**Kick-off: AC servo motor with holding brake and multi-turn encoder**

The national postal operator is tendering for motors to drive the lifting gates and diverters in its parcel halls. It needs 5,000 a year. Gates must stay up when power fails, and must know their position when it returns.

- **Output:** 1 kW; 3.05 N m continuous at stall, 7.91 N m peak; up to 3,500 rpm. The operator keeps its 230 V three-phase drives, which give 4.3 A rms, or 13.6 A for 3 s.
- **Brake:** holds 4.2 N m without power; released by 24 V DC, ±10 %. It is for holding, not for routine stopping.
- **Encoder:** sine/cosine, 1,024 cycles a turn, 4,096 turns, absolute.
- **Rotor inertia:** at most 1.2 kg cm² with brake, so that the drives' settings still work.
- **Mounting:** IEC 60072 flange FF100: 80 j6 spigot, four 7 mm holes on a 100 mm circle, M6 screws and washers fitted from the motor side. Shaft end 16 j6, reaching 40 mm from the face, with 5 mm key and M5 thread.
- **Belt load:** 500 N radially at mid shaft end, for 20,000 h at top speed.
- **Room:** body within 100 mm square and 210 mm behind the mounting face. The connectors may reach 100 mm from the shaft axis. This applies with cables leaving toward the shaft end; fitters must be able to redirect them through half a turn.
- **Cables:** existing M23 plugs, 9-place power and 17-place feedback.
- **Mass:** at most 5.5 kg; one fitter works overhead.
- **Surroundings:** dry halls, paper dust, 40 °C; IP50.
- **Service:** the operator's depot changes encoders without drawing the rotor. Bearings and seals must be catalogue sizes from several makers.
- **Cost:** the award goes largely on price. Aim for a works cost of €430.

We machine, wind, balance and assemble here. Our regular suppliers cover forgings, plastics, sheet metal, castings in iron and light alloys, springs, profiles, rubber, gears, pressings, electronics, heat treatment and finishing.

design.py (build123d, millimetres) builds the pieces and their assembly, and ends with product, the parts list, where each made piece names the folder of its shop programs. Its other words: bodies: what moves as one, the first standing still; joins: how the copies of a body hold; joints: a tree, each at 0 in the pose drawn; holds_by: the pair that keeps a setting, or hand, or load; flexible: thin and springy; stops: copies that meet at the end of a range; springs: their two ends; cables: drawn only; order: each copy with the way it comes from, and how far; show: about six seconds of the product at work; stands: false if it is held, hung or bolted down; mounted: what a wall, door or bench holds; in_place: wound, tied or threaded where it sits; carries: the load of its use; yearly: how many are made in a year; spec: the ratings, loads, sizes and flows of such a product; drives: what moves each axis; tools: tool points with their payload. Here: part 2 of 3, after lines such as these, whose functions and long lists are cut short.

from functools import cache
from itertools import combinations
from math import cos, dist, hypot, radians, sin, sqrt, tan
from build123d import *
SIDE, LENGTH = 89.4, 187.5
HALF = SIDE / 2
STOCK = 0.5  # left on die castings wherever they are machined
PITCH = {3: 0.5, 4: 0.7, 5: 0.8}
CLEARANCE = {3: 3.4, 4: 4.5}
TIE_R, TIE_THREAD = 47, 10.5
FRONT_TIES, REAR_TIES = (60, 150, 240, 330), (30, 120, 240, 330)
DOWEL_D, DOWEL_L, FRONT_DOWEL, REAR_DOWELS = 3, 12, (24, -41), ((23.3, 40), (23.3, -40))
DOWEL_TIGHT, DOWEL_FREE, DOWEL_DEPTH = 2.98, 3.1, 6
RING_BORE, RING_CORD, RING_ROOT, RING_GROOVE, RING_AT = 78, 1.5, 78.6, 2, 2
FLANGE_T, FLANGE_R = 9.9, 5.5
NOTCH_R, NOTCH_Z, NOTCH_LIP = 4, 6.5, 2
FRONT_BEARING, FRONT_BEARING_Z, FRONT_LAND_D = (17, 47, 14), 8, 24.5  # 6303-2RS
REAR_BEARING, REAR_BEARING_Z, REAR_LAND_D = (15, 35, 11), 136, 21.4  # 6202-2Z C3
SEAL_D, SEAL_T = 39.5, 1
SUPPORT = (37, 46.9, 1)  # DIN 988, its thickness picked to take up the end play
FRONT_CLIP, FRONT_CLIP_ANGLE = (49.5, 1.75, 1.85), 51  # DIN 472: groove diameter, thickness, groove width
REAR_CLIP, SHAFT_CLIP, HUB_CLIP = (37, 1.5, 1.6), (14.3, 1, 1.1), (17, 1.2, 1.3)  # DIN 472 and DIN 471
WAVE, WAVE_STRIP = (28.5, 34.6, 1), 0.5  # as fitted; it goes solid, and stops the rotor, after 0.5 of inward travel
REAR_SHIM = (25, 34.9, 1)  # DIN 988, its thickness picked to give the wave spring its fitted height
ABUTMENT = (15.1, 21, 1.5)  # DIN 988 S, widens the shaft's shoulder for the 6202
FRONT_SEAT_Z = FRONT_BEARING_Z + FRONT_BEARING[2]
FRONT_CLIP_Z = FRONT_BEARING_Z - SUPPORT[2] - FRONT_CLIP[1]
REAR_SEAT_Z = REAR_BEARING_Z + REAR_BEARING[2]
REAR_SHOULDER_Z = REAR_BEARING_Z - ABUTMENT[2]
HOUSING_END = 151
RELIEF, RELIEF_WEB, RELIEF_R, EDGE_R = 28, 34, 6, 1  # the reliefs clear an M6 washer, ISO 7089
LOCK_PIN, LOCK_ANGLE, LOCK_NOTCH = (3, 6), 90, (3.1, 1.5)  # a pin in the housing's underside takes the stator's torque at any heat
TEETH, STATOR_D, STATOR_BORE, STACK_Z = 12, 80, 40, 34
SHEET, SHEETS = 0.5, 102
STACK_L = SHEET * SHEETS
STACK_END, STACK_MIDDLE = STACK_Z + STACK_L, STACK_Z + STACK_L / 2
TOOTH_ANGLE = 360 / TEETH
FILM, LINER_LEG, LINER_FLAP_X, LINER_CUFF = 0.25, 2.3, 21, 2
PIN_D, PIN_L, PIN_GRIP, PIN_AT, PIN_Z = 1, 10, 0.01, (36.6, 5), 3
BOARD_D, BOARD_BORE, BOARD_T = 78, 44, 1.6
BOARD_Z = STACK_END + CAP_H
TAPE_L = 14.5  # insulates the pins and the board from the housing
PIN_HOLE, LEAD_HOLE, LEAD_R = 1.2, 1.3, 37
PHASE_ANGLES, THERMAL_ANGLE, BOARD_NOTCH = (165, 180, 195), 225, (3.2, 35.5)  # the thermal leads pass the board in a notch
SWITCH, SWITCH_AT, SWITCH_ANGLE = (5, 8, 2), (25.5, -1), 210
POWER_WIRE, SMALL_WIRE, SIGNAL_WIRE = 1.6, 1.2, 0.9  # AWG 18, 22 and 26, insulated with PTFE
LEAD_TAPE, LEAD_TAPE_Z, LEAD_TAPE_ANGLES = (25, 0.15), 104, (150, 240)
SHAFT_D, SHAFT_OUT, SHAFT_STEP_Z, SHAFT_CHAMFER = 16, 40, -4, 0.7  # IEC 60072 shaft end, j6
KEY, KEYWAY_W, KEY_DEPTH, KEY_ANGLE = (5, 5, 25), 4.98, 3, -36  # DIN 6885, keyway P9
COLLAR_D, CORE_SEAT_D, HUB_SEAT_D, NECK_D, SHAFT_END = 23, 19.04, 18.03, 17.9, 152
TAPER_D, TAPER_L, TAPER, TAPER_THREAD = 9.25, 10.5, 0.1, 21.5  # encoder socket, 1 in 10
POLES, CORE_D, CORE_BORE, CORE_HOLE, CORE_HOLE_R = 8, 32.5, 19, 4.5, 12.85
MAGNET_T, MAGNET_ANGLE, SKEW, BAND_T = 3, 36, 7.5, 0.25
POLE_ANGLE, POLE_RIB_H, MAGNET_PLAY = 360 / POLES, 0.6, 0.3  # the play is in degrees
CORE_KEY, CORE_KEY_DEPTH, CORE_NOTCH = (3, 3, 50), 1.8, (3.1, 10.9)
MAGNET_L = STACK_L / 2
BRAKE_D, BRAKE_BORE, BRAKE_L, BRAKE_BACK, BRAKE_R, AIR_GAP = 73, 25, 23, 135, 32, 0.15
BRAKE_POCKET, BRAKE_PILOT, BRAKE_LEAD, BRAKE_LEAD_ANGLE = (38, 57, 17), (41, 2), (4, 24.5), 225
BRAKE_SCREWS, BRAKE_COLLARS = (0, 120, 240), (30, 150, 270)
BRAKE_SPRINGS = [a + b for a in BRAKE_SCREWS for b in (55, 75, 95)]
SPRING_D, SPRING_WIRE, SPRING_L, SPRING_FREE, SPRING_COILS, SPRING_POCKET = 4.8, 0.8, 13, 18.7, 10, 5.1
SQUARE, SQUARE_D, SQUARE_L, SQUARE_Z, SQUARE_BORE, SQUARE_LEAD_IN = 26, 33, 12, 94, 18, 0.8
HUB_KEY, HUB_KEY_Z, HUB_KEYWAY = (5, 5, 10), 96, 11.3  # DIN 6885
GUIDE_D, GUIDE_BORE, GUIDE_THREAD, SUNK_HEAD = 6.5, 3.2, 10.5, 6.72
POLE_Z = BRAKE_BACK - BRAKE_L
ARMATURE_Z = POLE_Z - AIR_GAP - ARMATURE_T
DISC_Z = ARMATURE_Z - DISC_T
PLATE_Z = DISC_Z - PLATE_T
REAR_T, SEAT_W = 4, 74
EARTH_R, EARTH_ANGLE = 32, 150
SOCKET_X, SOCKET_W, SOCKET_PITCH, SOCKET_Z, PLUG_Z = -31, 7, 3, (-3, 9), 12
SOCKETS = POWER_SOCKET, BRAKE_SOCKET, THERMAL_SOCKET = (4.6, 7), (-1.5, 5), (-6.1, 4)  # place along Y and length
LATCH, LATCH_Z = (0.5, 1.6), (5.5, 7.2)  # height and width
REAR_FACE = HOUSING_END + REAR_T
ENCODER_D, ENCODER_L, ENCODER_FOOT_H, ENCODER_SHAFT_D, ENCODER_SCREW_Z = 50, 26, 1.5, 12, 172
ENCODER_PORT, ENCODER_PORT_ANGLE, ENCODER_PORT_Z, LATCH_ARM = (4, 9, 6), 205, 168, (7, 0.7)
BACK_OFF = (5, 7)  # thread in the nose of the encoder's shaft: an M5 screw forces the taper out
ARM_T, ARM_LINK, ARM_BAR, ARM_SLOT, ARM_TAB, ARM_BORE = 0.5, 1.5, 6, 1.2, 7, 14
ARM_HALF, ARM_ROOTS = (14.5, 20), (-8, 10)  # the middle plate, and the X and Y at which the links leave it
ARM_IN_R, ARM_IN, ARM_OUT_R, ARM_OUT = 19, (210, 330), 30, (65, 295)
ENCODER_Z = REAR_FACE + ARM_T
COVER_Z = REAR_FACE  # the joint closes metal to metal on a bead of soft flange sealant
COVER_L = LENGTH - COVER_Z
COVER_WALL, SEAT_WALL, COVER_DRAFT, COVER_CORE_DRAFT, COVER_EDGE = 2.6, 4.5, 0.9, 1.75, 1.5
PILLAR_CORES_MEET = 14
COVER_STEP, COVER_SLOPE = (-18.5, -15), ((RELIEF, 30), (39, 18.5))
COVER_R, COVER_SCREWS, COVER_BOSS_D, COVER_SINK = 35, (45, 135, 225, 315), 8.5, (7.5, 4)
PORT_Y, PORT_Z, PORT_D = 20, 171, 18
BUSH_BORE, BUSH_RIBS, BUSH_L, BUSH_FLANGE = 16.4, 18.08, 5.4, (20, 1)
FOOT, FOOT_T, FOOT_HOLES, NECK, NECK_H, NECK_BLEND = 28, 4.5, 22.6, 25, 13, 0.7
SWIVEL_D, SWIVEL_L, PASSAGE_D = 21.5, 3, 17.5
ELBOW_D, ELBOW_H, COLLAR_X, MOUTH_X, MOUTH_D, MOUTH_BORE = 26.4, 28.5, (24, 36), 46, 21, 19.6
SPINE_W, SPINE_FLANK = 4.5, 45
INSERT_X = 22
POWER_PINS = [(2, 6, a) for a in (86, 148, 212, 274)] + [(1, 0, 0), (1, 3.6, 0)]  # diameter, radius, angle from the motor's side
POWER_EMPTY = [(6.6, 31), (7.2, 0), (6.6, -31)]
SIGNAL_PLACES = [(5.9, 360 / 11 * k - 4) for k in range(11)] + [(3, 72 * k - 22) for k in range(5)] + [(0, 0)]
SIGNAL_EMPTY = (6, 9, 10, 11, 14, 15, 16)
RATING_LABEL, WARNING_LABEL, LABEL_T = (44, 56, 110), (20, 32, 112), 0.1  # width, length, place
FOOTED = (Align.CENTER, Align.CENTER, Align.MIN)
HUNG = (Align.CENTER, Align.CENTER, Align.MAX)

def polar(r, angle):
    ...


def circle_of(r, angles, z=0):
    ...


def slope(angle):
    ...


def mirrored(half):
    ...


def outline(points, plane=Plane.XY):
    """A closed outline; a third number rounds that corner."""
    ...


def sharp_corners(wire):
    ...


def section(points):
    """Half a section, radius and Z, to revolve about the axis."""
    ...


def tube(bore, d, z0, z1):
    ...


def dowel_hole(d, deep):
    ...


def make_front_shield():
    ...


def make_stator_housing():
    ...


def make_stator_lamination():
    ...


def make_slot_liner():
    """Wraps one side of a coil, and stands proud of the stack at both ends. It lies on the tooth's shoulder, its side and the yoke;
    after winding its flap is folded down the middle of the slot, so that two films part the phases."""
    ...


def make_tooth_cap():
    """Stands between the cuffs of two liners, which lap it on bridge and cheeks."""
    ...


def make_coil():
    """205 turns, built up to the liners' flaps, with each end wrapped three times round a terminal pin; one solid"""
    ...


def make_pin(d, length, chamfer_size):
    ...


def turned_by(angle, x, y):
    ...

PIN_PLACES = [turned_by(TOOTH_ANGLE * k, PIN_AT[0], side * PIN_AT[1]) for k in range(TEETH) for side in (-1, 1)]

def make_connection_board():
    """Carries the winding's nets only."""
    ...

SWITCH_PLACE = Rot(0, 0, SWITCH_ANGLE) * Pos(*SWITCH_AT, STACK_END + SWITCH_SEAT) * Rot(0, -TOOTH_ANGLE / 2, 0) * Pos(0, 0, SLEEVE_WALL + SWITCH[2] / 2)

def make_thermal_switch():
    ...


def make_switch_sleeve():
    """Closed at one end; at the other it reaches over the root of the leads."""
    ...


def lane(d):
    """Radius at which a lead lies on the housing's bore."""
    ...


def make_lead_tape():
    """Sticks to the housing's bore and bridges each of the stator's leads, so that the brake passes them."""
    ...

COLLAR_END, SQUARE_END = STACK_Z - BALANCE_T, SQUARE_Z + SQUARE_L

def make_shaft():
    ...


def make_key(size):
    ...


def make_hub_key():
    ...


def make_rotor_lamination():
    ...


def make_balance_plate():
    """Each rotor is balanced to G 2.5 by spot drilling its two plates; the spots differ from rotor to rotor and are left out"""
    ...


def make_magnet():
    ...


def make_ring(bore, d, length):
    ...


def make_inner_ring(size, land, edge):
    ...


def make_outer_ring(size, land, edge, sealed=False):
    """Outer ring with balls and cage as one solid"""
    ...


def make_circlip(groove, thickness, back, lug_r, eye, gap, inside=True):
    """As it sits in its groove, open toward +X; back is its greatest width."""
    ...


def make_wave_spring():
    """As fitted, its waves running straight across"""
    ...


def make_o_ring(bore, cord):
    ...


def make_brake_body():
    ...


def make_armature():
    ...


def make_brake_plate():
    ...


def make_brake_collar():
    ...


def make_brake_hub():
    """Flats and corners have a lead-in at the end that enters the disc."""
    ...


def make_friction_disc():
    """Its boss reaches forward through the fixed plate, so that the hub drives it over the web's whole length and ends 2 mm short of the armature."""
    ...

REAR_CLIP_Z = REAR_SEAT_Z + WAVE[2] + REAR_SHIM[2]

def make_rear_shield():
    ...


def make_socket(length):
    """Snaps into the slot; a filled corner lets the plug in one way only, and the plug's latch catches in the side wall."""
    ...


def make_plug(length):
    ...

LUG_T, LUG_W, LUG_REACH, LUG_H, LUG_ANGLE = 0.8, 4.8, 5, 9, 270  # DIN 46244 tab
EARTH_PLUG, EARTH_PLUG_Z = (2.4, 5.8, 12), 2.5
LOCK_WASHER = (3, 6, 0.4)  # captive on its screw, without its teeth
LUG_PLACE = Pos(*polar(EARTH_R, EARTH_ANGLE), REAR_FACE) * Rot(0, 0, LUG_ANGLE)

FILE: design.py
LUG_HOLE, LUG_HOLE_Z = 1.6, 5.5


def make_earth_lug():
    with BuildPart() as lug:
        with BuildSketch():
            Circle(2.9)
            Rectangle(LUG_REACH, LUG_W, align=(Align.MIN, Align.CENTER))
            Circle(GUIDE_BORE / 2, mode=Mode.SUBTRACT)
        extrude(amount=LUG_T)
        with Locations((LUG_REACH, 0)):
            Box(LUG_T, LUG_W, LUG_H, align=FOOTED)
        with Locations((LUG_REACH, 0, LUG_HOLE_Z)):
            Box(LUG_T, LUG_HOLE, LUG_HOLE, mode=Mode.SUBTRACT)
    return lug.part


def make_earth_plug():
    """Its lance catches in the hole of the tab; the rolled sheet is drawn as one block"""
    x, z = -LUG_T / 2, LUG_HOLE_Z - EARTH_PLUG_Z
    with BuildPart() as plug:
        Box(*EARTH_PLUG, align=FOOTED)
        Box(LUG_T, LUG_W + 0.1, LUG_H - EARTH_PLUG_Z, align=FOOTED, mode=Mode.SUBTRACT)
        extrude(outline([(x, z - LUG_HOLE / 2), (x + 0.35, z + LUG_HOLE / 2 - 0.05), (x, z + LUG_HOLE / 2 - 0.05)], Plane.XZ), LUG_HOLE / 2 - 0.1, both=True)
    return plug.part


# ---- Encoder
def make_torque_arm():
    """A cross flexure. Two links along X join the middle plate to the shield, and two along Y join it to the encoder; each pair bends sideways
    and takes the torque as push and pull. It gives 0.1 mm in any radial direction for about 12 N, and is stiff only about the axis."""
    (out_x, out_y), (in_x, in_y), (x, y), (root_x, root_y) = polar(ARM_OUT_R, ARM_OUT[0]), polar(ARM_IN_R, ARM_IN[1]), ARM_HALF, ARM_ROOTS
    link, bay, r = ARM_LINK / 2, ARM_TAB / 2 + ARM_SLOT, 0.5
    inner_link = [(x, in_y - bay, r), (in_x - bay, in_y - bay, 2), (in_x - bay, in_y + bay, 2), (x, in_y + bay, r), (x, root_y, r), (in_x - link, root_y, r),
                  (in_x - link, in_y), (in_x + link, in_y), (in_x + link, root_y + ARM_BAR, 2)]
    outer_link = [(root_x, y, 2), (root_x, out_y - link, 1), (out_x, out_y - link), (out_x, out_y + link), (-x, out_y + link, 2)]
    tabs = circle_of(ARM_IN_R, ARM_IN) + circle_of(ARM_OUT_R, ARM_OUT)
    with BuildPart() as arm:
        with BuildSketch() as sketch:
            add(outline([(x, -y, 2), *inner_link, (x, root_y + ARM_BAR, r), (x, y, 2), *outer_link, (-x, root_y + ARM_BAR, r),
                         *[(-u, v, *rest) for u, v, *rest in reversed(inner_link)], *mirrored(outer_link)[len(outer_link):]]))
            with Locations(*tabs):
                Circle(ARM_TAB / 2)
            fillet(sharp_corners(sketch.wire()), 1)
            with Locations(*tabs):
                Circle(CLEARANCE[3] / 2, mode=Mode.SUBTRACT)
            Circle(ARM_BORE / 2, mode=Mode.SUBTRACT)
        extrude(amount=ARM_T)
    return arm.part


ENCODER_THREAD = 7.5
PORT_PLACE = Rot(0, 0, ENCODER_PORT_ANGLE) * Pos(ENCODER_D / 2, 0, ENCODER_PORT_Z - ENCODER_Z)


def make_encoder():
    r, bore = ENCODER_D / 2, ENCODER_SHAFT_D / 2 + 0.05
    with BuildPart() as encoder:
        revolve(section([(bore, ENCODER_FOOT_H), (r, ENCODER_FOOT_H), (r, ENCODER_L, 1.5), (bore, ENCODER_L)]), Axis.Z)
        with Locations(*circle_of(ARM_IN_R, ARM_IN)):
            Cylinder(ARM_TAB / 2, ENCODER_FOOT_H, align=FOOTED)
            Cylinder(1.5, ENCODER_THREAD, align=FOOTED, mode=Mode.SUBTRACT)
        with Locations(PORT_PLACE):
            Box(2 * ENCODER_PORT[0], *ENCODER_PORT[1:], mode=Mode.SUBTRACT)
        with Locations(PORT_PLACE * Pos(-ENCODER_PORT[0], ENCODER_PORT[1] / 2)):
            Box(LATCH[1] + 0.05, 2 * LATCH[0] + 0.2, ENCODER_PORT[2], align=(Align.MIN, Align.CENTER, Align.CENTER), mode=Mode.SUBTRACT)
    return encoder.part


def make_encoder_plug():
    """One side is a springy arm whose barb catches in the socket; a finger presses it in to let go."""
    x, y, z = ENCODER_PORT[0], ENCODER_PORT[1] / 2 - 0.05, ENCODER_PORT[2] / 2 - 0.05
    (length, thickness), (high, long) = LATCH_ARM, LATCH
    side = [(length - x, y - 2 * thickness), (length - x, y - thickness), (-x, y - thickness), (-x, y), (long - x, y + high), (long - x, y)]
    with BuildPart() as plug:
        extrude(outline([(x, y), (x, -y), (-x, -y), (-x, y - 2 * thickness), *side][::-1]), z, both=True)
    return plug.part


def make_encoder_shaft():
    """From the end of the rotor shaft. The M4 centre screw passes through the back-off thread."""
    r, nose, seat, end = ENCODER_SHAFT_D / 2, TAPER_L - 1, ENCODER_SCREW_Z - SHAFT_END, ENCODER_Z + ENCODER_L - SHAFT_END - 1
    thread, top = BACK_OFF[0] / 2, BACK_OFF[1] - nose
    with BuildPart() as shaft:
        revolve(section([(thread, -nose), ((TAPER_D - TAPER * nose) / 2, -nose), ((TAPER_D + TAPER) / 2, 1), (r, 1), (r, end), (4.4, end), (4.4, seat),
                         (thread + 0.15, seat), (thread + 0.15, top), (thread, top)]), Axis.Z)
    return shaft.part


# ---- Rear cover
def cover_outline(seat_x):
    (x0, y0), (x1, y1) = COVER_SLOPE
    r = COVER_WALL + 1.8
    return mirrored([(HALF, y1, 2), (x1, y1, 2), (x0, y0, 2), (RELIEF, HALF, 2), (COVER_STEP[1], HALF, r), (COVER_STEP[0], SEAT_W / 2, 2), (-seat_x, SEAT_W / 2, 2)])


def cover_room(wall, pillar_d, tie, plane=Plane.XY):
    """The inside at the joint face. It passes round the dowels and the screw pillars; those beside the connector seat are tied to the wall."""
    x1, y1 = COVER_SLOPE[1]
    middle, r = polar(COVER_R, COVER_SCREWS[0])[0], 1.6
    near, far, step = middle - pillar_d / 2, middle + pillar_d / 2, wall * 0.65
    (dowel_x, dowel_y), bend_x = [v - pillar_d / 2 + 1 for v in REAR_DOWELS[0]], x1 - wall * slope(22.5)
    half = [(HALF - wall, y1 - wall, r), (bend_x, y1 - wall, r), (bend_x - near + y1 - wall, near, r), (near, near, pillar_d / 2), (near, far, 3),
            (RELIEF - wall, far, r), (RELIEF - wall, dowel_y, r), (dowel_x, dowel_y, 3), (dowel_x, HALF - wall, r),
            (COVER_STEP[1] + step, HALF - wall, 2), (COVER_STEP[0] + step, SEAT_W / 2 - wall, 2), (SEAT_WALL - HALF, SEAT_W / 2 - wall, 2)]
    with BuildSketch(plane) as room:
        add(outline(mirrored(half)))
        with Locations((-middle, middle), (-middle, -middle)):
            Circle(pillar_d / 2, mode=Mode.SUBTRACT)
        with Locations(*[(-middle, side * (middle + HALF) / 2) for side in (1, -1)]):
            Rectangle(tie, HALF - middle, mode=Mode.SUBTRACT)
        fillet(sharp_corners(room.wire()), r)
    return room.sketch


@cache
def cover_casting():
    deep, face = COVER_L - COVER_WALL + STOCK, Plane.XY.offset(-STOCK)
    with BuildPart() as casting:
        extrude(outline(cover_outline(HALF + 2 * STOCK), face), COVER_L + STOCK, taper=COVER_DRAFT)
        fillet(casting.edges().group_by(Axis.Z)[-1], COVER_EDGE - 0.3)
        with BuildPart(mode=Mode.PRIVATE) as room:
            extrude(cover_room(COVER_WALL, COVER_BOSS_D, COVER_WALL - 0.6, face), deep)
            draft(room.faces() - room.faces().filter_by(Plane.XY), face, COVER_CORE_DRAFT)
            fillet(room.edges().group_by(Axis.Z)[-1], 0.5)
        add(room.part, mode=Mode.SUBTRACT)
        # The pillars are cored from both ends, and drilled through afterwards
        wide, narrow, meet = CLEARANCE[4] / 2 - 0.1, CLEARANCE[4] / 2 - 0.75, PILLAR_CORES_MEET
        with Locations(*circle_of(COVER_R, COVER_SCREWS, meet)):
            Cone(wide, narrow, meet + STOCK, align=HUNG, mode=Mode.SUBTRACT)
            Cone(narrow, wide, COVER_L - COVER_SINK[1] - meet, align=FOOTED, mode=Mode.SUBTRACT)
        with Locations(*circle_of(COVER_R, COVER_SCREWS, COVER_L)):
            Cone(COVER_SINK[0] / 2, COVER_SINK[0] / 2 + 0.35, COVER_SINK[1], align=HUNG, mode=Mode.SUBTRACT)
    return casting.part


def port_plane(side, z=PORT_Z):
    """Z points out of the connector seat, X toward the shaft end."""
    return Plane((-HALF, side * PORT_Y, z), x_dir=(0, 0, -1), z_dir=(-1, 0, 0))


def make_rear_cover():
    with BuildPart() as cover:
        add(cover_casting())
        Box(2 * SIDE, 2 * SIDE, 2 * STOCK, align=HUNG, mode=Mode.SUBTRACT)
        split(bisect_by=Plane.YZ.offset(-HALF))
        with Locations(*circle_of(COVER_R, COVER_SCREWS)):
            Hole(CLEARANCE[4] / 2, 2 * COVER_L)
        with Locations(*REAR_DOWELS):
            add(dowel_hole(DOWEL_FREE, DOWEL_DEPTH), mode=Mode.SUBTRACT)
        for side in (1, -1):
            with BuildSketch(port_plane(side, PORT_Z - COVER_Z)):
                Circle(PORT_D / 2)
                with GridLocations(FOOT_HOLES, FOOT_HOLES, 2, 2):
                    Circle(1.5)
            extrude(amount=-SEAT_WALL - 3, mode=Mode.SUBTRACT)
    return cover.part


# ---- Connectors, on their seat; the mouth points along +X
FOOT_RING = (20, 1.5, 1.2)  # bore, cord, depth of its groove


def make_connector_foot():
    with BuildPart() as foot:
        with BuildSketch():
            RectangleRounded(FOOT, FOOT, 2.7)
            with GridLocations(FOOT_HOLES, FOOT_HOLES, 2, 2):
                Circle(GUIDE_BORE / 2, mode=Mode.SUBTRACT)
        extrude(amount=FOOT_T)
        revolve(section([(0, 0), (NECK / 2 + 1, 0), (NECK / 2 + 1, FOOT_T), (NECK / 2, FOOT_T, NECK_BLEND), (NECK / 2, NECK_H), (0, NECK_H)]), Axis.Z)
        Cylinder(SWIVEL_D / 2, NECK_H + SWIVEL_L, align=FOOTED)
        Hole(PASSAGE_D / 2)
        revolve(tube(FOOT_RING[0] - 0.6, FOOT_RING[0] + 3.4, 0, FOOT_RING[2]), Axis.Z, mode=Mode.SUBTRACT)
    return foot.part


def make_lead_bush():
    """Keeps the leads off the edges of the hole in the cover; its ribs are drawn plain"""
    bore, r, flange, end = BUSH_BORE / 2, BUSH_RIBS / 2, BUSH_FLANGE[0] / 2, -BUSH_L - BUSH_FLANGE[1]
    with BuildPart() as bush:
        revolve(section([(bore, -0.2), (r - 0.3, -0.2), (r, -1), (r, -BUSH_L), (flange, -BUSH_L), (flange, end), (bore, end, 0.8)]), Axis.Z)
    return bush.part


def mouth_plane(x):
    """Across the mouth; its X points toward the motor's side."""
    return Plane((x, 0, ELBOW_H), x_dir=(0, 0, -1), z_dir=(1, 0, 0))


def mitred(shape, start, end):
    """Two runs of one section that meet in a mitre: one rises from start, the other runs out to end."""
    mitre = Plane((0, 0, ELBOW_H), z_dir=(1, 0, 1))
    with BuildPart() as rising:
        extrude(Plane.XY.offset(start) * shape, ELBOW_H + ELBOW_D)
        split(bisect_by=mitre, keep=Keep.BOTTOM)
    with BuildPart() as elbow:
        extrude(mouth_plane(end) * shape, -end - ELBOW_D)
        split(bisect_by=mitre, keep=Keep.TOP)
        add(rising.part)
    return elbow.part


def make_connector_elbow():
    """The swivel's own seal, retaining ring and stops are left out"""
    r, mouth, body = ELBOW_D / 2, MOUTH_D / 2, NECK / 2
    with BuildSketch() as passage:
        Circle(PASSAGE_D / 2)
    # Sloping flanks blend the flat spine into the round body
    with BuildSketch() as shell:
        Circle(body)
        add(outline(mirrored([(0, SPINE_W), polar(body - 0.05, 180 - SPINE_FLANK), (-r, SPINE_W, 2)])))
    with BuildPart() as elbow:
        add(mitred(shell.sketch, NECK_H, COLLAR_X[0]))
        # Two facets narrow its back toward the spine
        for side in (1, -1):
            split(bisect_by=Plane((-r, side * SPINE_W, ELBOW_H + r), z_dir=(-1, side * 2.6, 1)), keep=Keep.BOTTOM)
        split(bisect_by=Plane((1 - r, 0, ELBOW_H + r), z_dir=(-1, 0, 1)), keep=Keep.BOTTOM)
        # Collar and locking sleeve of the M23 mouth, which runs out in a long lead-in
        steps = [(COLLAR_X[0], 0), (COLLAR_X[0], r - 0.3), (COLLAR_X[0] + 0.5, r), (COLLAR_X[1], r, 0.8), (COLLAR_X[1], 11.5, 0.5), (COLLAR_X[1] + 5, 11.5, 15),
                 (MOUTH_X, mouth, 0.3), (MOUTH_X, 0)]
        revolve(outline([(x, ELBOW_H + y, *blend) for x, y, *blend in steps], Plane.XZ), Axis((0, 0, ELBOW_H), (1, 0, 0)))
        add(mitred(passage.sketch, 0, INSERT_X), mode=Mode.SUBTRACT)
        with BuildSketch(mouth_plane(INSERT_X)):
            Circle(MOUTH_BORE / 2)
        extrude(amount=MOUTH_X, mode=Mode.SUBTRACT)
        Cylinder(SWIVEL_D / 2 + 0.03, NECK_H + SWIVEL_L + 0.2, align=FOOTED, mode=Mode.SUBTRACT)
    return elbow.part


INSERT_L = MOUTH_X - INSERT_X
POWER_FLOOR, SIGNAL_FLOOR, SIGNAL_D, CONTACT_TAIL = INSERT_L - 9, INSERT_L - 6.5, 15.4, 2


def make_power_insert():
    with BuildPart() as insert:
        r = MOUTH_BORE / 2
        revolve(section([(0, 0), (r, 0), (r, INSERT_L - 0.3), (r - 0.6, INSERT_L - 0.3), (r - 1.2, INSERT_L - 1.3), (r - 1.2, POWER_FLOOR), (0, POWER_FLOOR)]), Axis.Z)
        with Locations(*[(*polar(at, a), POWER_FLOOR) for at, a in POWER_EMPTY + [p[1:] for p in POWER_PINS[4:]]]):
            Cylinder(1.3, 0.6, align=FOOTED)
        for d, at, a in POWER_PINS + [(1.2, *p) for p in POWER_EMPTY]:
            with Locations(polar(at, a)):
                Hole(d / 2)
    return insert.part


def make_signal_insert():
    with BuildPart() as insert:
        Cylinder(SIGNAL_D / 2, SIGNAL_FLOOR, align=FOOTED)
        with Locations(*[(*polar(SIGNAL_D / 2, a + 180 / 11), SIGNAL_FLOOR) for _, a in SIGNAL_PLACES[:11]]):
            Cylinder(0.7, 3, align=HUNG, mode=Mode.SUBTRACT)
        for k, place in enumerate(SIGNAL_PLACES):
            with Locations(polar(*place)):
                Hole(0.6 if k in SIGNAL_EMPTY else 0.5)
    return insert.part


def make_signal_sleeve():
    r, bore = MOUTH_BORE / 2, SIGNAL_D / 2
    with BuildPart() as sleeve:
        revolve(section([(bore, 0), (r, 0), (r, INSERT_L - 0.5), (r - 0.4, INSERT_L - 0.5), (r - 0.9, SIGNAL_FLOOR + 1.5), (bore + 0.5, SIGNAL_FLOOR + 1.5), (bore, SIGNAL_FLOOR)]), Axis.Z)
    return sleeve.part


def make_contact(d):
    with BuildPart() as contact:
        revolve(section([(0, -CONTACT_TAIL), (d / 2, -CONTACT_TAIL), (d / 2, INSERT_L - 1.5, 0.4 * d), (0, INSERT_L - 1.5)]), Axis.Z)
    return contact.part


def make_label(width, length):
    with BuildPart() as label:
        with BuildSketch():
            RectangleRounded(width, length, 2.5)
        extrude(amount=LABEL_T)
    return label.part


# ---- Looms: the leads of each connector make one tied loop in the bay behind the connector seat
LOOM_X, LOOM_Z, TIE_Y, TIE_STRAP = -32.9, (159.6, 181), 23, (2.5, 0.8)
POWER_LOOM, FEEDBACK_LOOM = ((17.5, 30.8), 1.7, 3), ((21.9, 31.2), 0.95, 5)  # the loop's two Y, the pitch of its leads, and their layers, two leads to each


def make_cable_tie(loom):
    """Drawn tight, and cut off at its head."""
    (_, pitch, layers), (width, thickness) = loom, TIE_STRAP
    with BuildPart() as tie:
        with BuildSketch(Plane.XZ):
            RectangleRounded(2 * (pitch + thickness), layers * pitch + 2 * thickness, pitch / 2 + thickness)
            with Locations((0, -layers * pitch / 2)):
                Rectangle(3, 3.5, align=(Align.CENTER, Align.MAX))
            RectangleRounded(2 * pitch, layers * pitch, pitch / 2, mode=Mode.SUBTRACT)
        extrude(amount=width / 2, both=True)
    return tie.part


# ---- Screws
def make_screw(d, length, head, key, socket):
    """head: radius and Z of the head's outline, from the shank round to the axis."""
    with BuildPart() as screw:
        revolve(section([(0, -length), (d * 0.38, -length), (d / 2, d * 0.12 - length), *head]), Axis.Z)
        with BuildSketch(Plane.XY.offset(head[-1][1])):
            RegularPolygon(key / sqrt(3), 6)
        extrude(amount=-socket, mode=Mode.SUBTRACT)
    return screw.part


def make_cap_screw(d, length):
    r = {3: 2.75, 4: 3.5}[d]
    return make_screw(d, length, [(d / 2, 0), (r, 0), (r, 0.9 * d), (r - 0.1 * d, d), (0, d)], {3: 2.5, 4: 3}[d], 0.55 * d)


def make_button_screw(length):
    return make_screw(3, length, [(1.5, 0), (2.85, 0), (2.85, 0.25), (2.3, 1.2, 2), (1.2, 1.65), (0, 1.65)], 2, 1.1)


def make_sunk_screw(length):
    return make_screw(3, length, [(1.5, 1.5 - SUNK_HEAD / 2), (SUNK_HEAD / 2, 0), (0, 0)], 2, 1.3)


# ---- The motor lies on its side, with its shaft toward -Y
MOTOR = Location((0, 0, HALF), (-90, 0, 0))
FLIP = Rot(180, 0, 0)


def on_axis(z, angle=0, x=0, y=0):
    return MOTOR * Rot(0, 0, angle) * Pos(x, y, z)


def on_rotor(z, angle=0, x=0):
    return on_axis(z, KEY_ANGLE + angle, x)


def on_port(side):
    return MOTOR * port_plane(side).location


def in_mouth(side, r=0, angle=0):
    return on_port(side) * mouth_plane(INSERT_X).location * Pos(*polar(r, angle))


POWER, FEEDBACK = 1, -1
TOOTH_ANGLES = [TOOTH_ANGLE * k for k in range(TEETH)]
FOOT_PLACES = [(x * FOOT_HOLES / 2, y * FOOT_HOLES / 2, FOOT_T) for x in (-1, 1) for y in (-1, 1)]
SIGNAL_PINS = [place for k, place in enumerate(SIGNAL_PLACES) if k not in SIGNAL_EMPTY]

if __name__ == "__main__":
    stator_lamination, rotor_lamination, liner, cap, coil = make_stator_lamination(), make_rotor_lamination(), make_slot_liner(), make_tooth_cap(), make_coil()
    terminal, dowel, magnet, balance = make_pin(PIN_D, PIN_L, 0.15), make_pin(DOWEL_D, DOWEL_L, 0.3), make_magnet(), make_balance_plate()
    seal, o_ring, foot_ring = make_ring(FRONT_LAND_D + 0.1, SEAL_D, SEAL_T), make_o_ring(RING_BORE, RING_CORD), make_o_ring(*FOOT_RING[:2])
    spring, collar = make_ring(SPRING_D - 2 * SPRING_WIRE, SPRING_D, SPRING_L), make_brake_collar()
    bush, foot, elbow, large_contact, small_contact = make_lead_bush(), make_connector_foot(), make_connector_elbow(), make_contact(2), make_contact(1)
    shield_screw, long_screw, arm_screw = make_cap_screw(4, 12), make_cap_screw(4, 35), make_cap_screw(3, 6)
    plate_screw, encoder_screw, foot_screw = make_sunk_screw(20), make_button_screw(6), make_cap_screw(3, 10)
    assembly = Compound(children=[
        MOTOR * make_front_shield(),  # Front shield-1
        on_axis(FLANGE_T) * make_stator_housing(),  # Stator housing-1
        on_axis(HOUSING_END) * make_rear_shield(),  # Rear shield-1
        on_axis(COVER_Z) * make_rear_cover(),  # Rear cover-1
        *[on_axis(NOTCH_Z, a, TIE_R) * FLIP * shield_screw for a in FRONT_TIES],  # Shield screw
        *[on_axis(REAR_FACE, a, TIE_R) * shield_screw for a in REAR_TIES],  # Shield screw
        *[on_axis(LENGTH - COVER_SINK[1], a, COVER_R) * long_screw for a in COVER_SCREWS],  # Cover screw
        on_axis(FLANGE_T - DOWEL_DEPTH, 0, *FRONT_DOWEL) * dowel,  # Dowel-1
        *[on_axis(HOUSING_END + (REAR_T - DOWEL_L) / 2, 0, *place) * dowel for place in REAR_DOWELS],  # Dowel
        *[on_axis(z) * o_ring for z in (FLANGE_T + RING_AT + RING_GROOVE / 2, HOUSING_END - RING_AT - RING_GROOVE / 2)],  # Spigot seal
        *[on_axis(STACK_Z + SHEET * n, a) * stator_lamination for a in TOOTH_ANGLES for n in range(SHEETS)],  # Stator lamination
        *[on_axis(STACK_MIDDLE, a) * turn * liner for a in TOOTH_ANGLES for turn in (Rot(0, 0, 0), FLIP)],  # Slot liner
        *[place * cap for a in TOOTH_ANGLES for place in (on_axis(STACK_Z, a) * FLIP, on_axis(STACK_END, a))],  # Tooth cap
        *[on_axis(STACK_END + PIN_Z, 0, x, y) * terminal for x, y in PIN_PLACES],  # Terminal pin
        *[on_axis(STACK_MIDDLE, a) * coil for a in TOOTH_ANGLES],  # Coil
        MOTOR * SWITCH_PLACE * make_thermal_switch(),  # Thermal switch-1
        MOTOR * SWITCH_PLACE * make_switch_sleeve(),  # Switch sleeve-1
        on_axis(BOARD_Z) * make_connection_board(),  # Connection board-1
        on_axis(STACK_END) * make_ring(BOARD_D, BOARD_D + 2 * FILM, TAPE_L),  # Stator tape-1
        on_axis(STACK_MIDDLE, LOCK_ANGLE, HALF - 0.1) * Rot(0, -90, 0) * make_pin(*LOCK_PIN, 0.3),  # Stator pin-1
        on_axis(LEAD_TAPE_Z) * make_lead_tape(),  # Lead tape-1
        on_rotor(0) * make_shaft(),  # Shaft-1
        on_rotor(-SHAFT_OUT, 0, SHAFT_D / 2 - KEY_DEPTH) * make_key(KEY),  # Key-1
        on_rotor(STACK_MIDDLE - CORE_KEY[2] / 2, 0, CORE_BORE / 2 - CORE_KEY_DEPTH) * make_key(CORE_KEY),  # Core key-1
        *[on_rotor(z) * balance for z in (COLLAR_END, STACK_END)],  # Balance plate
        *[on_rotor(STACK_Z + SHEET * n) * rotor_lamination for n in range(SHEETS // 2)],  # Rotor lamination
        *[on_rotor(STACK_MIDDLE + SHEET * (n + 1)) * FLIP * rotor_lamination for n in range(SHEETS // 2)],  # Rotor lamination
        *[on_rotor(STACK_Z + MAGNET_L * row, POLE_ANGLE * (k + 0.5) + SKEW * (row - 0.5)) * magnet for row in (0, 1) for k in range(POLES)],  # Magnet
        on_rotor(STACK_Z) * make_ring(CORE_D + 2 * MAGNET_T, CORE_D + 2 * (MAGNET_T + BAND_T), STACK_L),  # Rotor band-1
        on_rotor(FRONT_BEARING_Z) * make_inner_ring(FRONT_BEARING, FRONT_LAND_D, 1.1),  # Front bearing inner ring-1
        on_axis(FRONT_BEARING_Z) * make_outer_ring(FRONT_BEARING, FRONT_LAND_D, 1, sealed=True),  # Front bearing outer ring-1
        *[on_axis(z) * seal for z in (FRONT_BEARING_Z + 0.3, FRONT_SEAT_Z - SEAL_T - 0.3)],  # Front bearing seal
        on_axis(FRONT_BEARING_Z - SUPPORT[2]) * make_ring(*SUPPORT),  # Support washer-1
        on_axis(FRONT_CLIP_Z, FRONT_CLIP_ANGLE) * make_circlip(*FRONT_CLIP[:2], 4.4, 22, 2.5, 20),  # Front circlip-1
        on_rotor(REAR_SHOULDER_Z) * make_ring(*ABUTMENT),  # Abutment ring-1
        on_rotor(REAR_BEARING_Z) * make_inner_ring(REAR_BEARING, REAR_LAND_D, 0.6),  # Rear bearing inner ring-1
        on_axis(REAR_BEARING_Z) * make_outer_ring(REAR_BEARING, REAR_LAND_D, 0.6),  # Rear bearing outer ring-1
        on_rotor(REAR_SEAT_Z) * make_circlip(*SHAFT_CLIP[:2], 2.2, 9.2, 1.7, 18, inside=False),  # Shaft circlip-1
        on_axis(REAR_SEAT_Z) * make_wave_spring(),  # Wave spring-1
        on_axis(REAR_SEAT_Z + WAVE[2]) * make_ring(*REAR_SHIM),  # Spring shim-1
        on_axis(REAR_CLIP_Z, 90) * make_circlip(*REAR_CLIP[:2], 3.4, 15.7, 2.5, 24),  # Rear circlip-1
        on_rotor(HUB_KEY_Z, 0, SQUARE_BORE / 2 - KEY_DEPTH) * make_hub_key(),  # Hub key-1
        on_rotor(SQUARE_Z) * make_brake_hub(),  # Brake hub-1
        on_rotor(SQUARE_END, 180) * make_circlip(*HUB_CLIP[:2], 2.4, 10.4, 2, 16, inside=False),  # Hub circlip-1
        on_rotor(DISC_Z) * make_friction_disc(),  # Friction disc-1
        on_axis(POLE_Z) * make_brake_body(),  # Brake body-1
        on_axis(POLE_Z + 0.5) * make_ring(BRAKE_POCKET[0] + 0.2, BRAKE_POCKET[1] - 0.2, BRAKE_POCKET[2] - 0.5),  # Brake coil-1
        *[on_axis(POLE_Z - AIR_GAP, a, BRAKE_R) * spring for a in BRAKE_SPRINGS],  # Brake spring
        *[on_axis(DISC_Z, a, BRAKE_R) * collar for a in BRAKE_COLLARS],  # Brake collar

        on_axis(ARMATURE_Z) * make_armature(),  # Armature-1
        on_axis(PLATE_Z) * make_brake_plate(),  # Brake plate-1
        *[on_axis(PLATE_Z, a, BRAKE_R) * FLIP * plate_screw for a in BRAKE_COLLARS],  # Plate screw
        *[on_axis(POLE_Z, a, BRAKE_R) * FLIP * long_screw for a in BRAKE_SCREWS],  # Brake screw
        on_axis(REAR_FACE) * make_torque_arm(),  # Torque arm-1
        on_axis(ENCODER_Z) * make_encoder(),  # Encoder-1
        on_rotor(SHAFT_END) * make_encoder_shaft(),  # Encoder shaft-1
        on_rotor(ENCODER_SCREW_Z) * make_cap_screw(4, 40),  # Centre screw-1
        *[on_axis(REAR_FACE, a, ARM_IN_R) * FLIP * encoder_screw for a in ARM_IN],  # Encoder screw
        *[on_axis(ENCODER_Z, a, ARM_OUT_R) * arm_screw for a in ARM_OUT],  # Arm screw
        on_axis(ENCODER_Z) * PORT_PLACE * make_encoder_plug(),  # Encoder plug-1
        on_axis(HOUSING_END, 0, SOCKET_X, POWER_SOCKET[0]) * make_socket(POWER_SOCKET[1]),  # Power socket-1
        on_axis(HOUSING_END, 0, SOCKET_X, POWER_SOCKET[0]) * make_plug(POWER_SOCKET[1]),  # Power plug-1
        on_axis(HOUSING_END, 0, SOCKET_X, BRAKE_SOCKET[0]) * make_socket(BRAKE_SOCKET[1]),  # Brake socket-1
        on_axis(HOUSING_END, 0, SOCKET_X, BRAKE_SOCKET[0]) * make_plug(BRAKE_SOCKET[1]),  # Brake plug-1
        on_axis(HOUSING_END, 0, SOCKET_X, THERMAL_SOCKET[0]) * make_socket(THERMAL_SOCKET[1]),  # Thermal socket-1
        on_axis(HOUSING_END, 0, SOCKET_X, THERMAL_SOCKET[0]) * make_plug(THERMAL_SOCKET[1]),  # Thermal plug-1
        MOTOR * LUG_PLACE * make_earth_lug(),  # Earth lug-1
        MOTOR * LUG_PLACE * Pos(LUG_REACH, 0, EARTH_PLUG_Z) * make_earth_plug(),  # Earth plug-1
        on_axis(REAR_FACE + LUG_T, EARTH_ANGLE, EARTH_R) * make_ring(*LOCK_WASHER),  # Earth washer-1
        on_axis(REAR_FACE + LUG_T + LOCK_WASHER[2], EARTH_ANGLE, EARTH_R) * arm_screw,  # Earth screw-1
        *[on_port(side) * Pos(0, 0, FOOT_RING[2] / 2) * foot_ring for side in (POWER, FEEDBACK)],  # Foot seal
        *[on_port(side) * bush for side in (POWER, FEEDBACK)],  # Lead bush
        on_axis(LOOM_Z[1], 0, LOOM_X, POWER * TIE_Y) * make_cable_tie(POWER_LOOM),  # Power tie-1
        on_axis(LOOM_Z[1], 0, LOOM_X, FEEDBACK * TIE_Y) * make_cable_tie(FEEDBACK_LOOM),  # Feedback tie-1
        on_port(POWER) * foot,  # Power foot-1
        on_port(POWER) * elbow,  # Power elbow-1
        in_mouth(POWER) * make_power_insert(),  # Power insert-1
        *[in_mouth(POWER, r, a) * large_contact for _, r, a in POWER_PINS[:4]],  # Power contact
        *[in_mouth(POWER, r, a) * small_contact for _, r, a in POWER_PINS[4:]],  # Brake contact
        on_port(FEEDBACK) * foot,  # Feedback foot-1
        on_port(FEEDBACK) * elbow,  # Feedback elbow-1
        in_mouth(FEEDBACK) * make_signal_sleeve(),  # Feedback sleeve-1
        in_mouth(FEEDBACK) * make_signal_insert(),  # Feedback insert-1
        *[in_mouth(FEEDBACK, r, a) * small_contact for r, a in SIGNAL_PINS],  # Feedback contact
        *[on_port(side) * Pos(*place) * foot_screw for side in (POWER, FEEDBACK) for place in FOOT_PLACES],  # Foot screw
        on_axis(RATING_LABEL[2], 0, HALF) * Rot(0, 90, 90) * make_label(*RATING_LABEL[:2]),  # Rating label-1
        on_axis(WARNING_LABEL[2], -90, HALF) * Rot(0, 90, 90) * make_label(*WARNING_LABEL[:2]),  # Warning label-1
    ])


def at(x, y, z):
    """From motor coordinates to the product's."""
    return [x, z, HALF - y]


def way(x, y, z):
    return [x, z, -y]


def radial(angle):
    return way(*polar(1, angle), 0)


def copies(name, count, first=1):
    return [f"{name}-{n}" for n in range(first, first + count)]


def chained(names, join):
    return [[a, b, join] for a, b in zip(names, names[1:])]


def put(names, source=None, travel=20):
    return {"put": [names] if isinstance(names, str) else names, **({"from": source, "travel": travel} if source else {})}


FRONT, REAR, LEFT = way(0, 0, -1), way(0, 0, 1), way(-1, 0, 0)
STACKS = [copies("Stator lamination", SHEETS, 1 + SHEETS * k) for k in range(TEETH)]
CORE = copies("Rotor lamination", SHEETS)
MAGNETS = copies("Magnet", 2 * POLES)
FRONT_BEARING_PARTS = ["Front bearing outer ring-1", "Front bearing inner ring-1", *copies("Front bearing seal", 2)]
POWER_ELBOW = ["Power elbow-1", "Power insert-1", *copies("Power contact", 4), *copies("Brake contact", 2)]
FEEDBACK_ELBOW = ["Feedback elbow-1", "Feedback sleeve-1", "Feedback insert-1", *copies("Feedback contact", len(SIGNAL_PINS))]
SOCKET_PARTS, PLUG_PARTS = [[f"{circuit} {part}-1" for circuit in ("Power", "Brake", "Thermal")] for part in ("socket", "plug")]
LOCKED = [("Centre screw", 1, "Shaft-1"), ("Plate screw", 3, "Brake body-1"), ("Brake screw", 3, "Rear shield-1"), ("Encoder screw", 2, "Encoder-1"), ("Arm screw", 2, "Rear shield-1"),
          ("Shield screw", 8, "Stator housing-1"), ("Foot screw", 8, "Rear cover-1")]


def tooth_joins(k):
    """The sheets are baked together by their varnish; resin, drawn in under vacuum, bonds coil, liners and caps and closes their seams.
    A laser seam in the groove of each joint closes the ring of teeth, which is shrunk and bonded into the housing; both run its whole length"""
    stack, coil = STACKS[k], f"Coil-{k + 1}"
    (front_cap, rear_cap), pins = copies("Tooth cap", 2, 2 * k + 1), copies("Terminal pin", 2, 2 * k + 1)
    return [*chained([front_cap, *stack, rear_cap], "glue"), [stack[-1], "Stator housing-1", "glue"], [stack[0], STACKS[k - 1][0], "weld"], [coil, rear_cap, "glue"],
            *[[liner, coil, "glue"] for liner in copies("Slot liner", 2, 2 * k + 1)],
            *[join for pin in pins for join in ([pin, rear_cap, "press"], [pin, coil, "solder"], [pin, "Connection board-1", "solder"])]]


def tooth_steps(k):
    (front_cap, rear_cap), liners = copies("Tooth cap", 2, 2 * k + 1), copies("Slot liner", 2, 2 * k + 1)
    return {"group": f"tooth {k + 1}", "steps": [
        put(STACKS[k][0]), *[put(sheet, REAR, 2) for sheet in STACKS[k][1:]],
        put(liners[0], radial(TOOTH_ANGLES[k] + 90), 10), put(liners[1], radial(TOOTH_ANGLES[k] - 90), 10),
        put(front_cap, FRONT, 6), put(rear_cap, REAR, 6), put(copies("Terminal pin", 2, 2 * k + 1), REAR, 10), {"put": [f"Coil-{k + 1}"], "in_place": "wound"}]}


# ---- Leads
BEND = 3  # radius of every bend, in diameters
SOCKET_FRONT, PLUG_BACK, BOARD_TOP = HOUSING_END + SOCKET_Z[0], HOUSING_END + PLUG_Z, BOARD_Z + BOARD_T
ROWS = OUTER_ROW, INNER_ROW = SOCKET_X - SOCKET_PITCH / 2, SOCKET_X + SOCKET_PITCH / 2
PHASE_WAYS = [(x, POWER_SOCKET[0] + side * SOCKET_PITCH / 2) for x, side in ((OUTER_ROW, -1), (OUTER_ROW, 1), (INNER_ROW, 1))]
# The stator's leads are about 100 mm long and come with their sockets on; their slack is laid in the bay between brake and rear shield
PHASE_TURN, THERMAL_TURNS, THERMAL_LANE_PITCH = (25.5, 134), (202, 229), 6.2


def lead(d, colour, corners, tail=()):
    """Runs straight from corner to corner and bends round each; tail is its way on through a connector."""
    points = [Vector(*corner) for corner in corners]
    legs = [(b - a).normalized() for a, b in zip(points, points[1:])]
    route = [(points[0], legs[0])]
    for corner, before, after in zip(points[1:], legs, legs[1:]):
        reach = BEND * d * slope(before.get_angle(after) / 2)
        route += [(corner - before * reach, before), (corner + after * reach, after)]
    route.append((points[-1], legs[-1]))
    return {"d": d, "finish": f"{colour} plastic", "through": [["frame", at(*point), way(*heading)] for point, heading in route] + list(tail)}


def to_socket(x, y, z):
    return [(x, y, z), (x, y, SOCKET_FRONT)]


def phase_lead(n, colour):
    """From the board, under the tape, and in a hairpin to the power socket."""
    angle, r, z, (turn_r, turn) = PHASE_ANGLES[n], lane(POWER_WIRE), BRAKE_BACK + 1.3 + 1.9 * n, PHASE_TURN
    rise = [(*polar(radius, angle), BOARD_TOP + height) for radius, height in ((LEAD_R, 0), (LEAD_R, 1), (r, 6))]
    along = circle_of(r, [angle + (turn - angle) * k / (n + 2) for k in range(n + 3)], z)
    return lead(POWER_WIRE, colour, rise + along + [(*polar(turn_r, turn), z)] + to_socket(*PHASE_WAYS[n], z))


def thermal_lead(n):
    """From the switch, out between two coils, through the board's notch, under the tape, and in a meander to the thermal socket."""
    side, r, z, (near, far) = n - 0.5, lane(SIGNAL_WIRE), BRAKE_BACK + 1 + 1.1 * n, THERMAL_TURNS
    start, turn = [(SWITCH_PLACE * Pos(-side, SWITCH[1] / 2 + y)).position for y in (0, 3.7 + 0.75 * side)]
    rise = [(*turned_by(THERMAL_ANGLE, radius, side), height) for radius, height in ((LEAD_R, turn.Z), (LEAD_R, BOARD_TOP), (r, BOARD_TOP + 6), (r, z))]
    middle = (near + far) / 2
    meander = [place for k, angles in enumerate(((middle, near), (near, middle, far), (far, middle - 5))) for place in circle_of(r - k * THERMAL_LANE_PITCH, angles, z)]
    return lead(SIGNAL_WIRE, "orange", [start, turn] + rise + meander + to_socket(ROWS[n], THERMAL_SOCKET[0], z))


def brake_lead(n, colour):
    """From the coil, out of the magnet body, and round the shield's hub to the brake socket."""
    r, z = BRAKE_LEAD[1] + 0.7 - 1.4 * n, BRAKE_BACK + 6
    start = polar(r, BRAKE_LEAD_ANGLE)
    return lead(SMALL_WIRE, colour, [(*start, POLE_Z + BRAKE_POCKET[2]), (*start, z), (*polar(r + 1, 195), z)] + to_socket(ROWS[n], BRAKE_SOCKET[0], z))


def loom_lead(d, colour, start, side, row, layer, pin, drop=0):
    """From a plug up to the roof, once round its loom's loop, through the cover's wall and the foot, and round the elbow to the tail of a contact.
    The loop is slack for the swivel, and lets the cover be held aside while the plugs go in."""
    (near, far), pitch, layers = POWER_LOOM if side == POWER else FEEDBACK_LOOM
    x, out = LOOM_X + (row - 0.5) * pitch, (layer - (layers - 1) / 2) * pitch
    low, top, near, far, leave = LOOM_Z[0] - out, LOOM_Z[1] + out, side * (near - out), side * (far + out), PORT_Z + row * pitch - drop
    gather = [(x, side * (TIE_Y - 3), top)] * (abs(start[-1][0] - x) > 0.01)
    loop = [(*start[-1][:2], top), *gather, (x, far, top), (x, far, low), (x, near, low), (x, near, leave), (SEAT_WALL - HALF - 1, near, leave)]
    body, (down, across) = "power elbow" if side == POWER else "feedback elbow", polar(*pin)
    x_end, y_end = -HALF - ELBOW_H + down, side * PORT_Y - across
    return lead(d, colour, start + loop, [["frame", at(-HALF - NECK_H, y_end + across / 5, leave - down / 3), LEFT],
                                          [body, at(x_end, y_end, PORT_Z - PASSAGE_D / 2 - 2), FRONT], [body, at(x_end, y_end, PORT_Z - INSERT_X + CONTACT_TAIL), FRONT]])


def encoder_lead(n, colour):
    """Eight wires, four by two, leave the encoder's plug and turn up into the feedback loom."""
    place, row = divmod(n, 2)
    x, y = turned_by(ENCODER_PORT_ANGLE, ENCODER_D / 2 + ENCODER_PORT[0], 2 * place - 3)
    turn, z = LOOM_X + (row - 0.5) * FEEDBACK_LOOM[1], ENCODER_PORT_Z + 2 * row - 1
    return loom_lead(SIGNAL_WIRE, colour, [(x, y, z), (turn, y + (turn - x) * slope(ENCODER_PORT_ANGLE), z)], FEEDBACK, row, 3 - place, SIGNAL_PINS[ENCODER_PINS[n]])


EARTH_WAY = tuple((LUG_PLACE * Pos(LUG_REACH, 0, EARTH_PLUG_Z + EARTH_PLUG[2])).position)
PHASE_LOOM, ENCODER_PINS = ((0, 1), (0, 0), (1, 1)), (7, 6, 1, 0, 4, 5, 2, 3)  # row and layer in the loom; the contact of each wire
PHASE_COLOURS, BRAKE_COLOURS = ("brown", "black", "blue"), ("white", "grey")
PAIR_COLOURS = ("black", "white", "red", "pink", "blue", "brown", "grey", "violet")
POWER_UNIT = "M23 right-angle swivel receptacle, 9 places, 630 V 28 A, with friction swivel"
FEEDBACK_UNIT = "M23 right-angle swivel receptacle, 17 places, 125 V 3.6 A, with friction swivel"
ENCODER_UNIT = "multi-turn absolute sin/cos encoder 50 mm, 1024 cycles, 4096 turns, 5 V 0.6 W, taper shaft with M5 back-off thread"
FRONT_UNIT = "ball bearing 6303-2RS C3, 17 x 47 x 14"
SWITCH_UNIT = "bimetal thermal cut-out 140 C, normally closed, 250 V 2.5 A, sealed in a sleeve; sleeve and leads with reinforced insulation, 4 kV"
EARTH_UNIT = "cap screw M3 x 6 with captive serrated washer DIN 6907"

product = {
    "name": "AC servo motor, 1 kW, with holding brake and multi-turn encoder",
    "yearly": 5000,
    "pieces": {
        "Front shield": {"folder": "front_shield", "material": "aluminium A380", "finish": "aluminium"},
        "Stator housing": {"folder": "stator_housing", "material": "aluminium 6063-T6", "finish": "black paint"},
        "Rear shield": {"folder": "rear_shield", "material": "aluminium A380", "finish": "black paint"},
        "Rear cover": {"folder": "rear_cover", "material": "aluminium A380", "finish": "black paint"},
        "Stator lamination": {"folder": "stator_lamination", "material": "electrical steel M400-50A", "finish": "steel"},  # insulated on both faces by its bonding varnish
        "Rotor lamination": {"folder": "rotor_lamination", "material": "electrical steel M400-50A", "finish": "steel"},  # the same strip
        "Tooth cap": {"folder": "tooth_cap", "material": "PBT-GF30 V0", "finish": "#e6dfc8 plastic"},
        "Connection board": {"folder": "connection_board", "material": "FR4", "finish": "green plastic"},
        "Shaft": {"folder": "shaft", "material": "alloy steel 42CrMo4", "finish": "steel"},
        "Balance plate": {"folder": "balance_plate", "material": "aluminium 6061-T6", "finish": "aluminium"},
        "Brake body": {"folder": "brake_body", "material": "mild steel S235", "finish": "zinc steel"},
        "Armature": {"folder": "armature", "material": "mild steel S235", "finish": "blackened steel"},
        "Brake plate": {"folder": "brake_plate", "material": "mild steel S235", "finish": "blackened steel"},
        "Brake collar": {"folder": "brake_collar", "material": "stainless steel 303", "finish": "stainless steel"},
        "Brake hub": {"folder": "brake_hub", "material": "steel C45", "finish": "steel"},
        "Brake spring": {"folder": "brake_spring", "material": "spring steel", "finish": "steel"},
        "Torque arm": {"folder": "torque_arm", "material": "stainless spring steel 301", "finish": "stainless steel"},
        "Coil": {"bought": "enamelled copper wire 0.425, class H, 205 turns", "finish": "copper", "material": "copper", "grams": 38.5},
        "Slot liner": {"bought": "creased slot liner with phase flap, aramid laminate 0.25, class H", "finish": "white plastic", "material": "PET", "grams": 0.55},  # aramid paper on polyester film
        "Stator tape": {"bought": "adhesive polyester insulating tape, class F, wound to 0.25", "finish": "yellow plastic", "material": "PET", "grams": 1.2},
        "Terminal pin": {"bought": "knurled terminal pin 1 x 10, tinned", "finish": "brass", "material": "brass C260", "grams": 0.07},
        "Thermal switch": {"bought": SWITCH_UNIT, "finish": "white plastic", "material": "PBT-GF30", "grams": 0.4},
        "Switch sleeve": {"bought": SWITCH_UNIT, "finish": "#e6dfc8 plastic", "material": "PET", "grams": 0.1},
        "Lead tape": {"bought": "adhesive glass cloth tape 25 x 0.15, class H", "finish": "white plastic", "material": "fabric", "grams": 0.4},
        "Stator pin": {"bought": "ISO2338 3x6"},
        "Magnet": {"bought": "NdFeB arc magnet N42SH, 3 x 25.5, 36 degrees, nickel plated", "finish": "chrome", "material": "steel", "grams": 6.4},  # sintered NdFeB
        "Rotor band": {"bought": "resin-impregnated glass banding tape 0.25", "finish": "#c9c27a plastic", "material": "fabric", "grams": 3},
        "Key": {"bought": "parallel key DIN 6885 B 5 x 5 x 25", "finish": "steel", "material": "steel C45", "grams": 4.9},
        "Core key": {"bought": "key steel DIN 6880 3 x 3, 50 long", "finish": "steel", "material": "steel C45", "grams": 3.5},
        "Hub key": {"bought": "parallel key DIN 6885 A 5 x 5 x 10", "finish": "steel", "material": "steel C45", "grams": 1.8},
        "Front bearing inner ring": {"bought": FRONT_UNIT, "finish": "steel", "material": "bearing steel 100Cr6", "grams": 27},
        "Front bearing outer ring": {"bought": FRONT_UNIT, "finish": "steel", "material": "bearing steel 100Cr6", "grams": 84},
        "Front bearing seal": {"bought": FRONT_UNIT, "finish": "black rubber", "material": "rubber NBR", "grams": 2},
        "Rear bearing inner ring": {"bought": "BEARING 6202"},
        "Rear bearing outer ring": {"bought": "BEARING 6202"},
        "Support washer": {"bought": "shim ring DIN 988 37 x 47 x 1", "finish": "blackened steel", "material": "steel", "grams": 5},
        "Abutment ring": {"bought": "support ring DIN 988 S 15 x 21 x 1.5", "finish": "steel", "material": "spring steel", "grams": 2},
        "Spring shim": {"bought": "shim ring DIN 988 25 x 35 x 1", "finish": "steel", "material": "steel", "grams": 3.7},
        "Front circlip": {"bought": "circlip DIN 472 47 x 1.75", "finish": "blackened steel", "material": "spring steel", "grams": 6, "flexible": True},
        "Rear circlip": {"bought": "circlip DIN 472 35 x 1.5", "finish": "blackened steel", "material": "spring steel", "grams": 3, "flexible": True},
        "Shaft circlip": {"bought": "circlip DIN 471 15 x 1", "finish": "blackened steel", "material": "spring steel", "grams": 0.7, "flexible": True},
        "Hub circlip": {"bought": "circlip DIN 471 18 x 1.2", "finish": "blackened steel", "material": "spring steel", "grams": 1.1, "flexible": True},
        "Wave spring": {"bought": "wave spring for a 35 mm bearing, strip 0.5, 2.2 free, 90 N at 1", "finish": "steel", "material": "spring steel", "grams": 1.2},
        "Spigot seal": {"bought": "ORING 78x1.5"},
        "Foot seal": {"bought": "ORING 20x1.5"},
        "Brake coil": {"bought": "brake coil 24 V 12 W: enamelled copper wire 0.29, 1230 turns, 48 ohm, potted in epoxy", "finish": "copper", "material": "copper", "grams": 122},
        "Friction disc": {"bought": "holding-brake friction disc 56 x 4, square drive 26 D9, static friction on steel 0.35, at least 0.28 new and at 150 C",
                          "finish": "#5b4632 plastic", "material": "bakelite", "grams": 17},  # resin-bound lining; it floats along the hub
        "Encoder": {"bought": ENCODER_UNIT, "finish": "dark grey plastic", "material": "aluminium", "grams": 175,
                    "threads": [{"male": False, "d": 3, "pitch": PITCH[3], "from": [x, y, 0], "to": [x, y, ENCODER_THREAD]} for x, y, _ in circle_of(ARM_IN_R, ARM_IN)]},
        "Encoder shaft": {"bought": ENCODER_UNIT, "finish": "stainless steel", "material": "stainless steel 304", "grams": 21},
        "Encoder plug": {"bought": "keyed latching plug, 8 poles, 2 mm pitch", "finish": "white plastic", "material": "PA6", "grams": 1},
        "Power socket": {"bought": "keyed snap-in panel socket, 4 poles, 3 mm pitch, 600 V 13 A", "finish": "black plastic", "material": "PA6", "grams": 1.4},
        "Power plug": {"bought": "keyed latching plug, 4 poles, 3 mm pitch, 600 V 13 A", "finish": "white plastic", "material": "PA6", "grams": 1},
        "Brake socket": {"bought": "keyed snap-in panel socket, 2 poles, 3 mm pitch, 600 V 8 A", "finish": "black plastic", "material": "PA6", "grams": 1},
        "Brake plug": {"bought": "keyed latching plug, 2 poles, 3 mm pitch, 600 V 8 A", "finish": "white plastic", "material": "PA6", "grams": 0.7},
        "Thermal socket": {"bought": "keyed snap-in panel socket, 2 poles, 600 V 5 A", "finish": "black plastic", "material": "PA6", "grams": 1},
        "Thermal plug": {"bought": "keyed latching plug, 2 poles, 600 V 5 A", "finish": "white plastic", "material": "PA6", "grams": 0.6},
        "Earth lug": {"bought": "screw-on tab 4.8 x 0.8, DIN 46244, angled, for M3", "finish": "brass", "material": "brass C260", "grams": 0.5},
        "Earth plug": {"bought": "locking push-on receptacle 4.8 x 0.8, crimped, 16 A", "finish": "brass", "material": "brass C260", "grams": 0.6},
        "Earth washer": {"bought": EARTH_UNIT, "finish": "zinc steel", "material": "spring steel", "grams": 0.05},
        "Power tie": {"bought": "cable tie 2.5 x 100, heat-stabilised", "finish": "black plastic", "material": "PA6", "grams": 0.1, "flexible": True},
        "Feedback tie": {"bought": "cable tie 2.5 x 100, heat-stabilised", "finish": "black plastic", "material": "PA6", "grams": 0.1, "flexible": True},
        "Lead bush": {"bought": "ribbed nylon cable bush for an 18 mm hole", "finish": "black plastic", "material": "PA6", "grams": 0.4},
        "Power foot": {"bought": POWER_UNIT, "finish": "blackened steel", "material": "zinc", "grams": 28},
        "Power elbow": {"bought": POWER_UNIT, "finish": "nickel", "material": "zinc", "grams": 80},
        "Power insert": {"bought": POWER_UNIT, "finish": "#8e1c1c plastic", "material": "PA6", "grams": 5},
        "Power contact": {"bought": POWER_UNIT, "finish": "brass", "material": "brass C360", "grams": 0.6},
        "Brake contact": {"bought": POWER_UNIT, "finish": "brass", "material": "brass C360", "grams": 0.15},
        "Feedback foot": {"bought": FEEDBACK_UNIT, "finish": "blackened steel", "material": "zinc", "grams": 28},
        "Feedback elbow": {"bought": FEEDBACK_UNIT, "finish": "nickel", "material": "zinc", "grams": 80},
        "Feedback sleeve": {"bought": FEEDBACK_UNIT, "finish": "#93a562 plastic", "material": "PA6", "grams": 2.5},
        "Feedback insert": {"bought": FEEDBACK_UNIT, "finish": "#e2d9bb plastic", "material": "PA6", "grams": 3},
        "Feedback contact": {"bought": FEEDBACK_UNIT, "finish": "brass", "material": "brass C360", "grams": 0.15},
        "Shield screw": {"bought": "ISO4762 M4x12", "finish": "blackened steel"},
        "Cover screw": {"bought": "ISO4762 M4x35", "finish": "blackened steel"},
        "Brake screw": {"bought": "ISO4762 M4x35"},
        "Centre screw": {"bought": "ISO4762 M4x40"},
        "Plate screw": {"bought": "ISO10642 M3x20"},
        "Arm screw": {"bought": "ISO4762 M3x6"},
        "Earth screw": {"bought": EARTH_UNIT, "finish": "zinc steel", "material": "steel", "grams": 0.7,
                        "threads": [{"male": True, "d": 3, "pitch": PITCH[3], "from": [0, 0, -LOCK_WASHER[2]], "to": [0, 0, -6]}]},
        "Encoder screw": {"bought": "ISO7380 M3x6"},
        "Foot screw": {"bought": "ISO4762 M3x10", "finish": "blackened steel"},
        "Dowel": {"bought": "ISO2338 3x12"},
        "Rating label": {"bought": "polyester label 44 x 56", "finish": "light grey plastic", "material": "PET", "grams": 0.3},
        "Warning label": {"bought": "polyester label 20 x 32", "finish": "yellow plastic", "material": "PET", "grams": 0.1},
    },
    "bodies": {
        "frame": ["Front shield-1"],
        "rotor": ["Shaft-1", "Key-1", *copies("Balance plate", 2), *CORE, *MAGNETS, "Rotor band-1", "Front bearing inner ring-1", "Rear bearing inner ring-1", "Shaft circlip-1",
                  "Abutment ring-1", "Core key-1", "Hub key-1", "Brake hub-1", "Hub circlip-1", "Friction disc-1", "Encoder shaft-1", "Centre screw-1"],
        "armature": ["Armature-1"],
        "power elbow": POWER_ELBOW,
        "feedback elbow": FEEDBACK_ELBOW,
    },
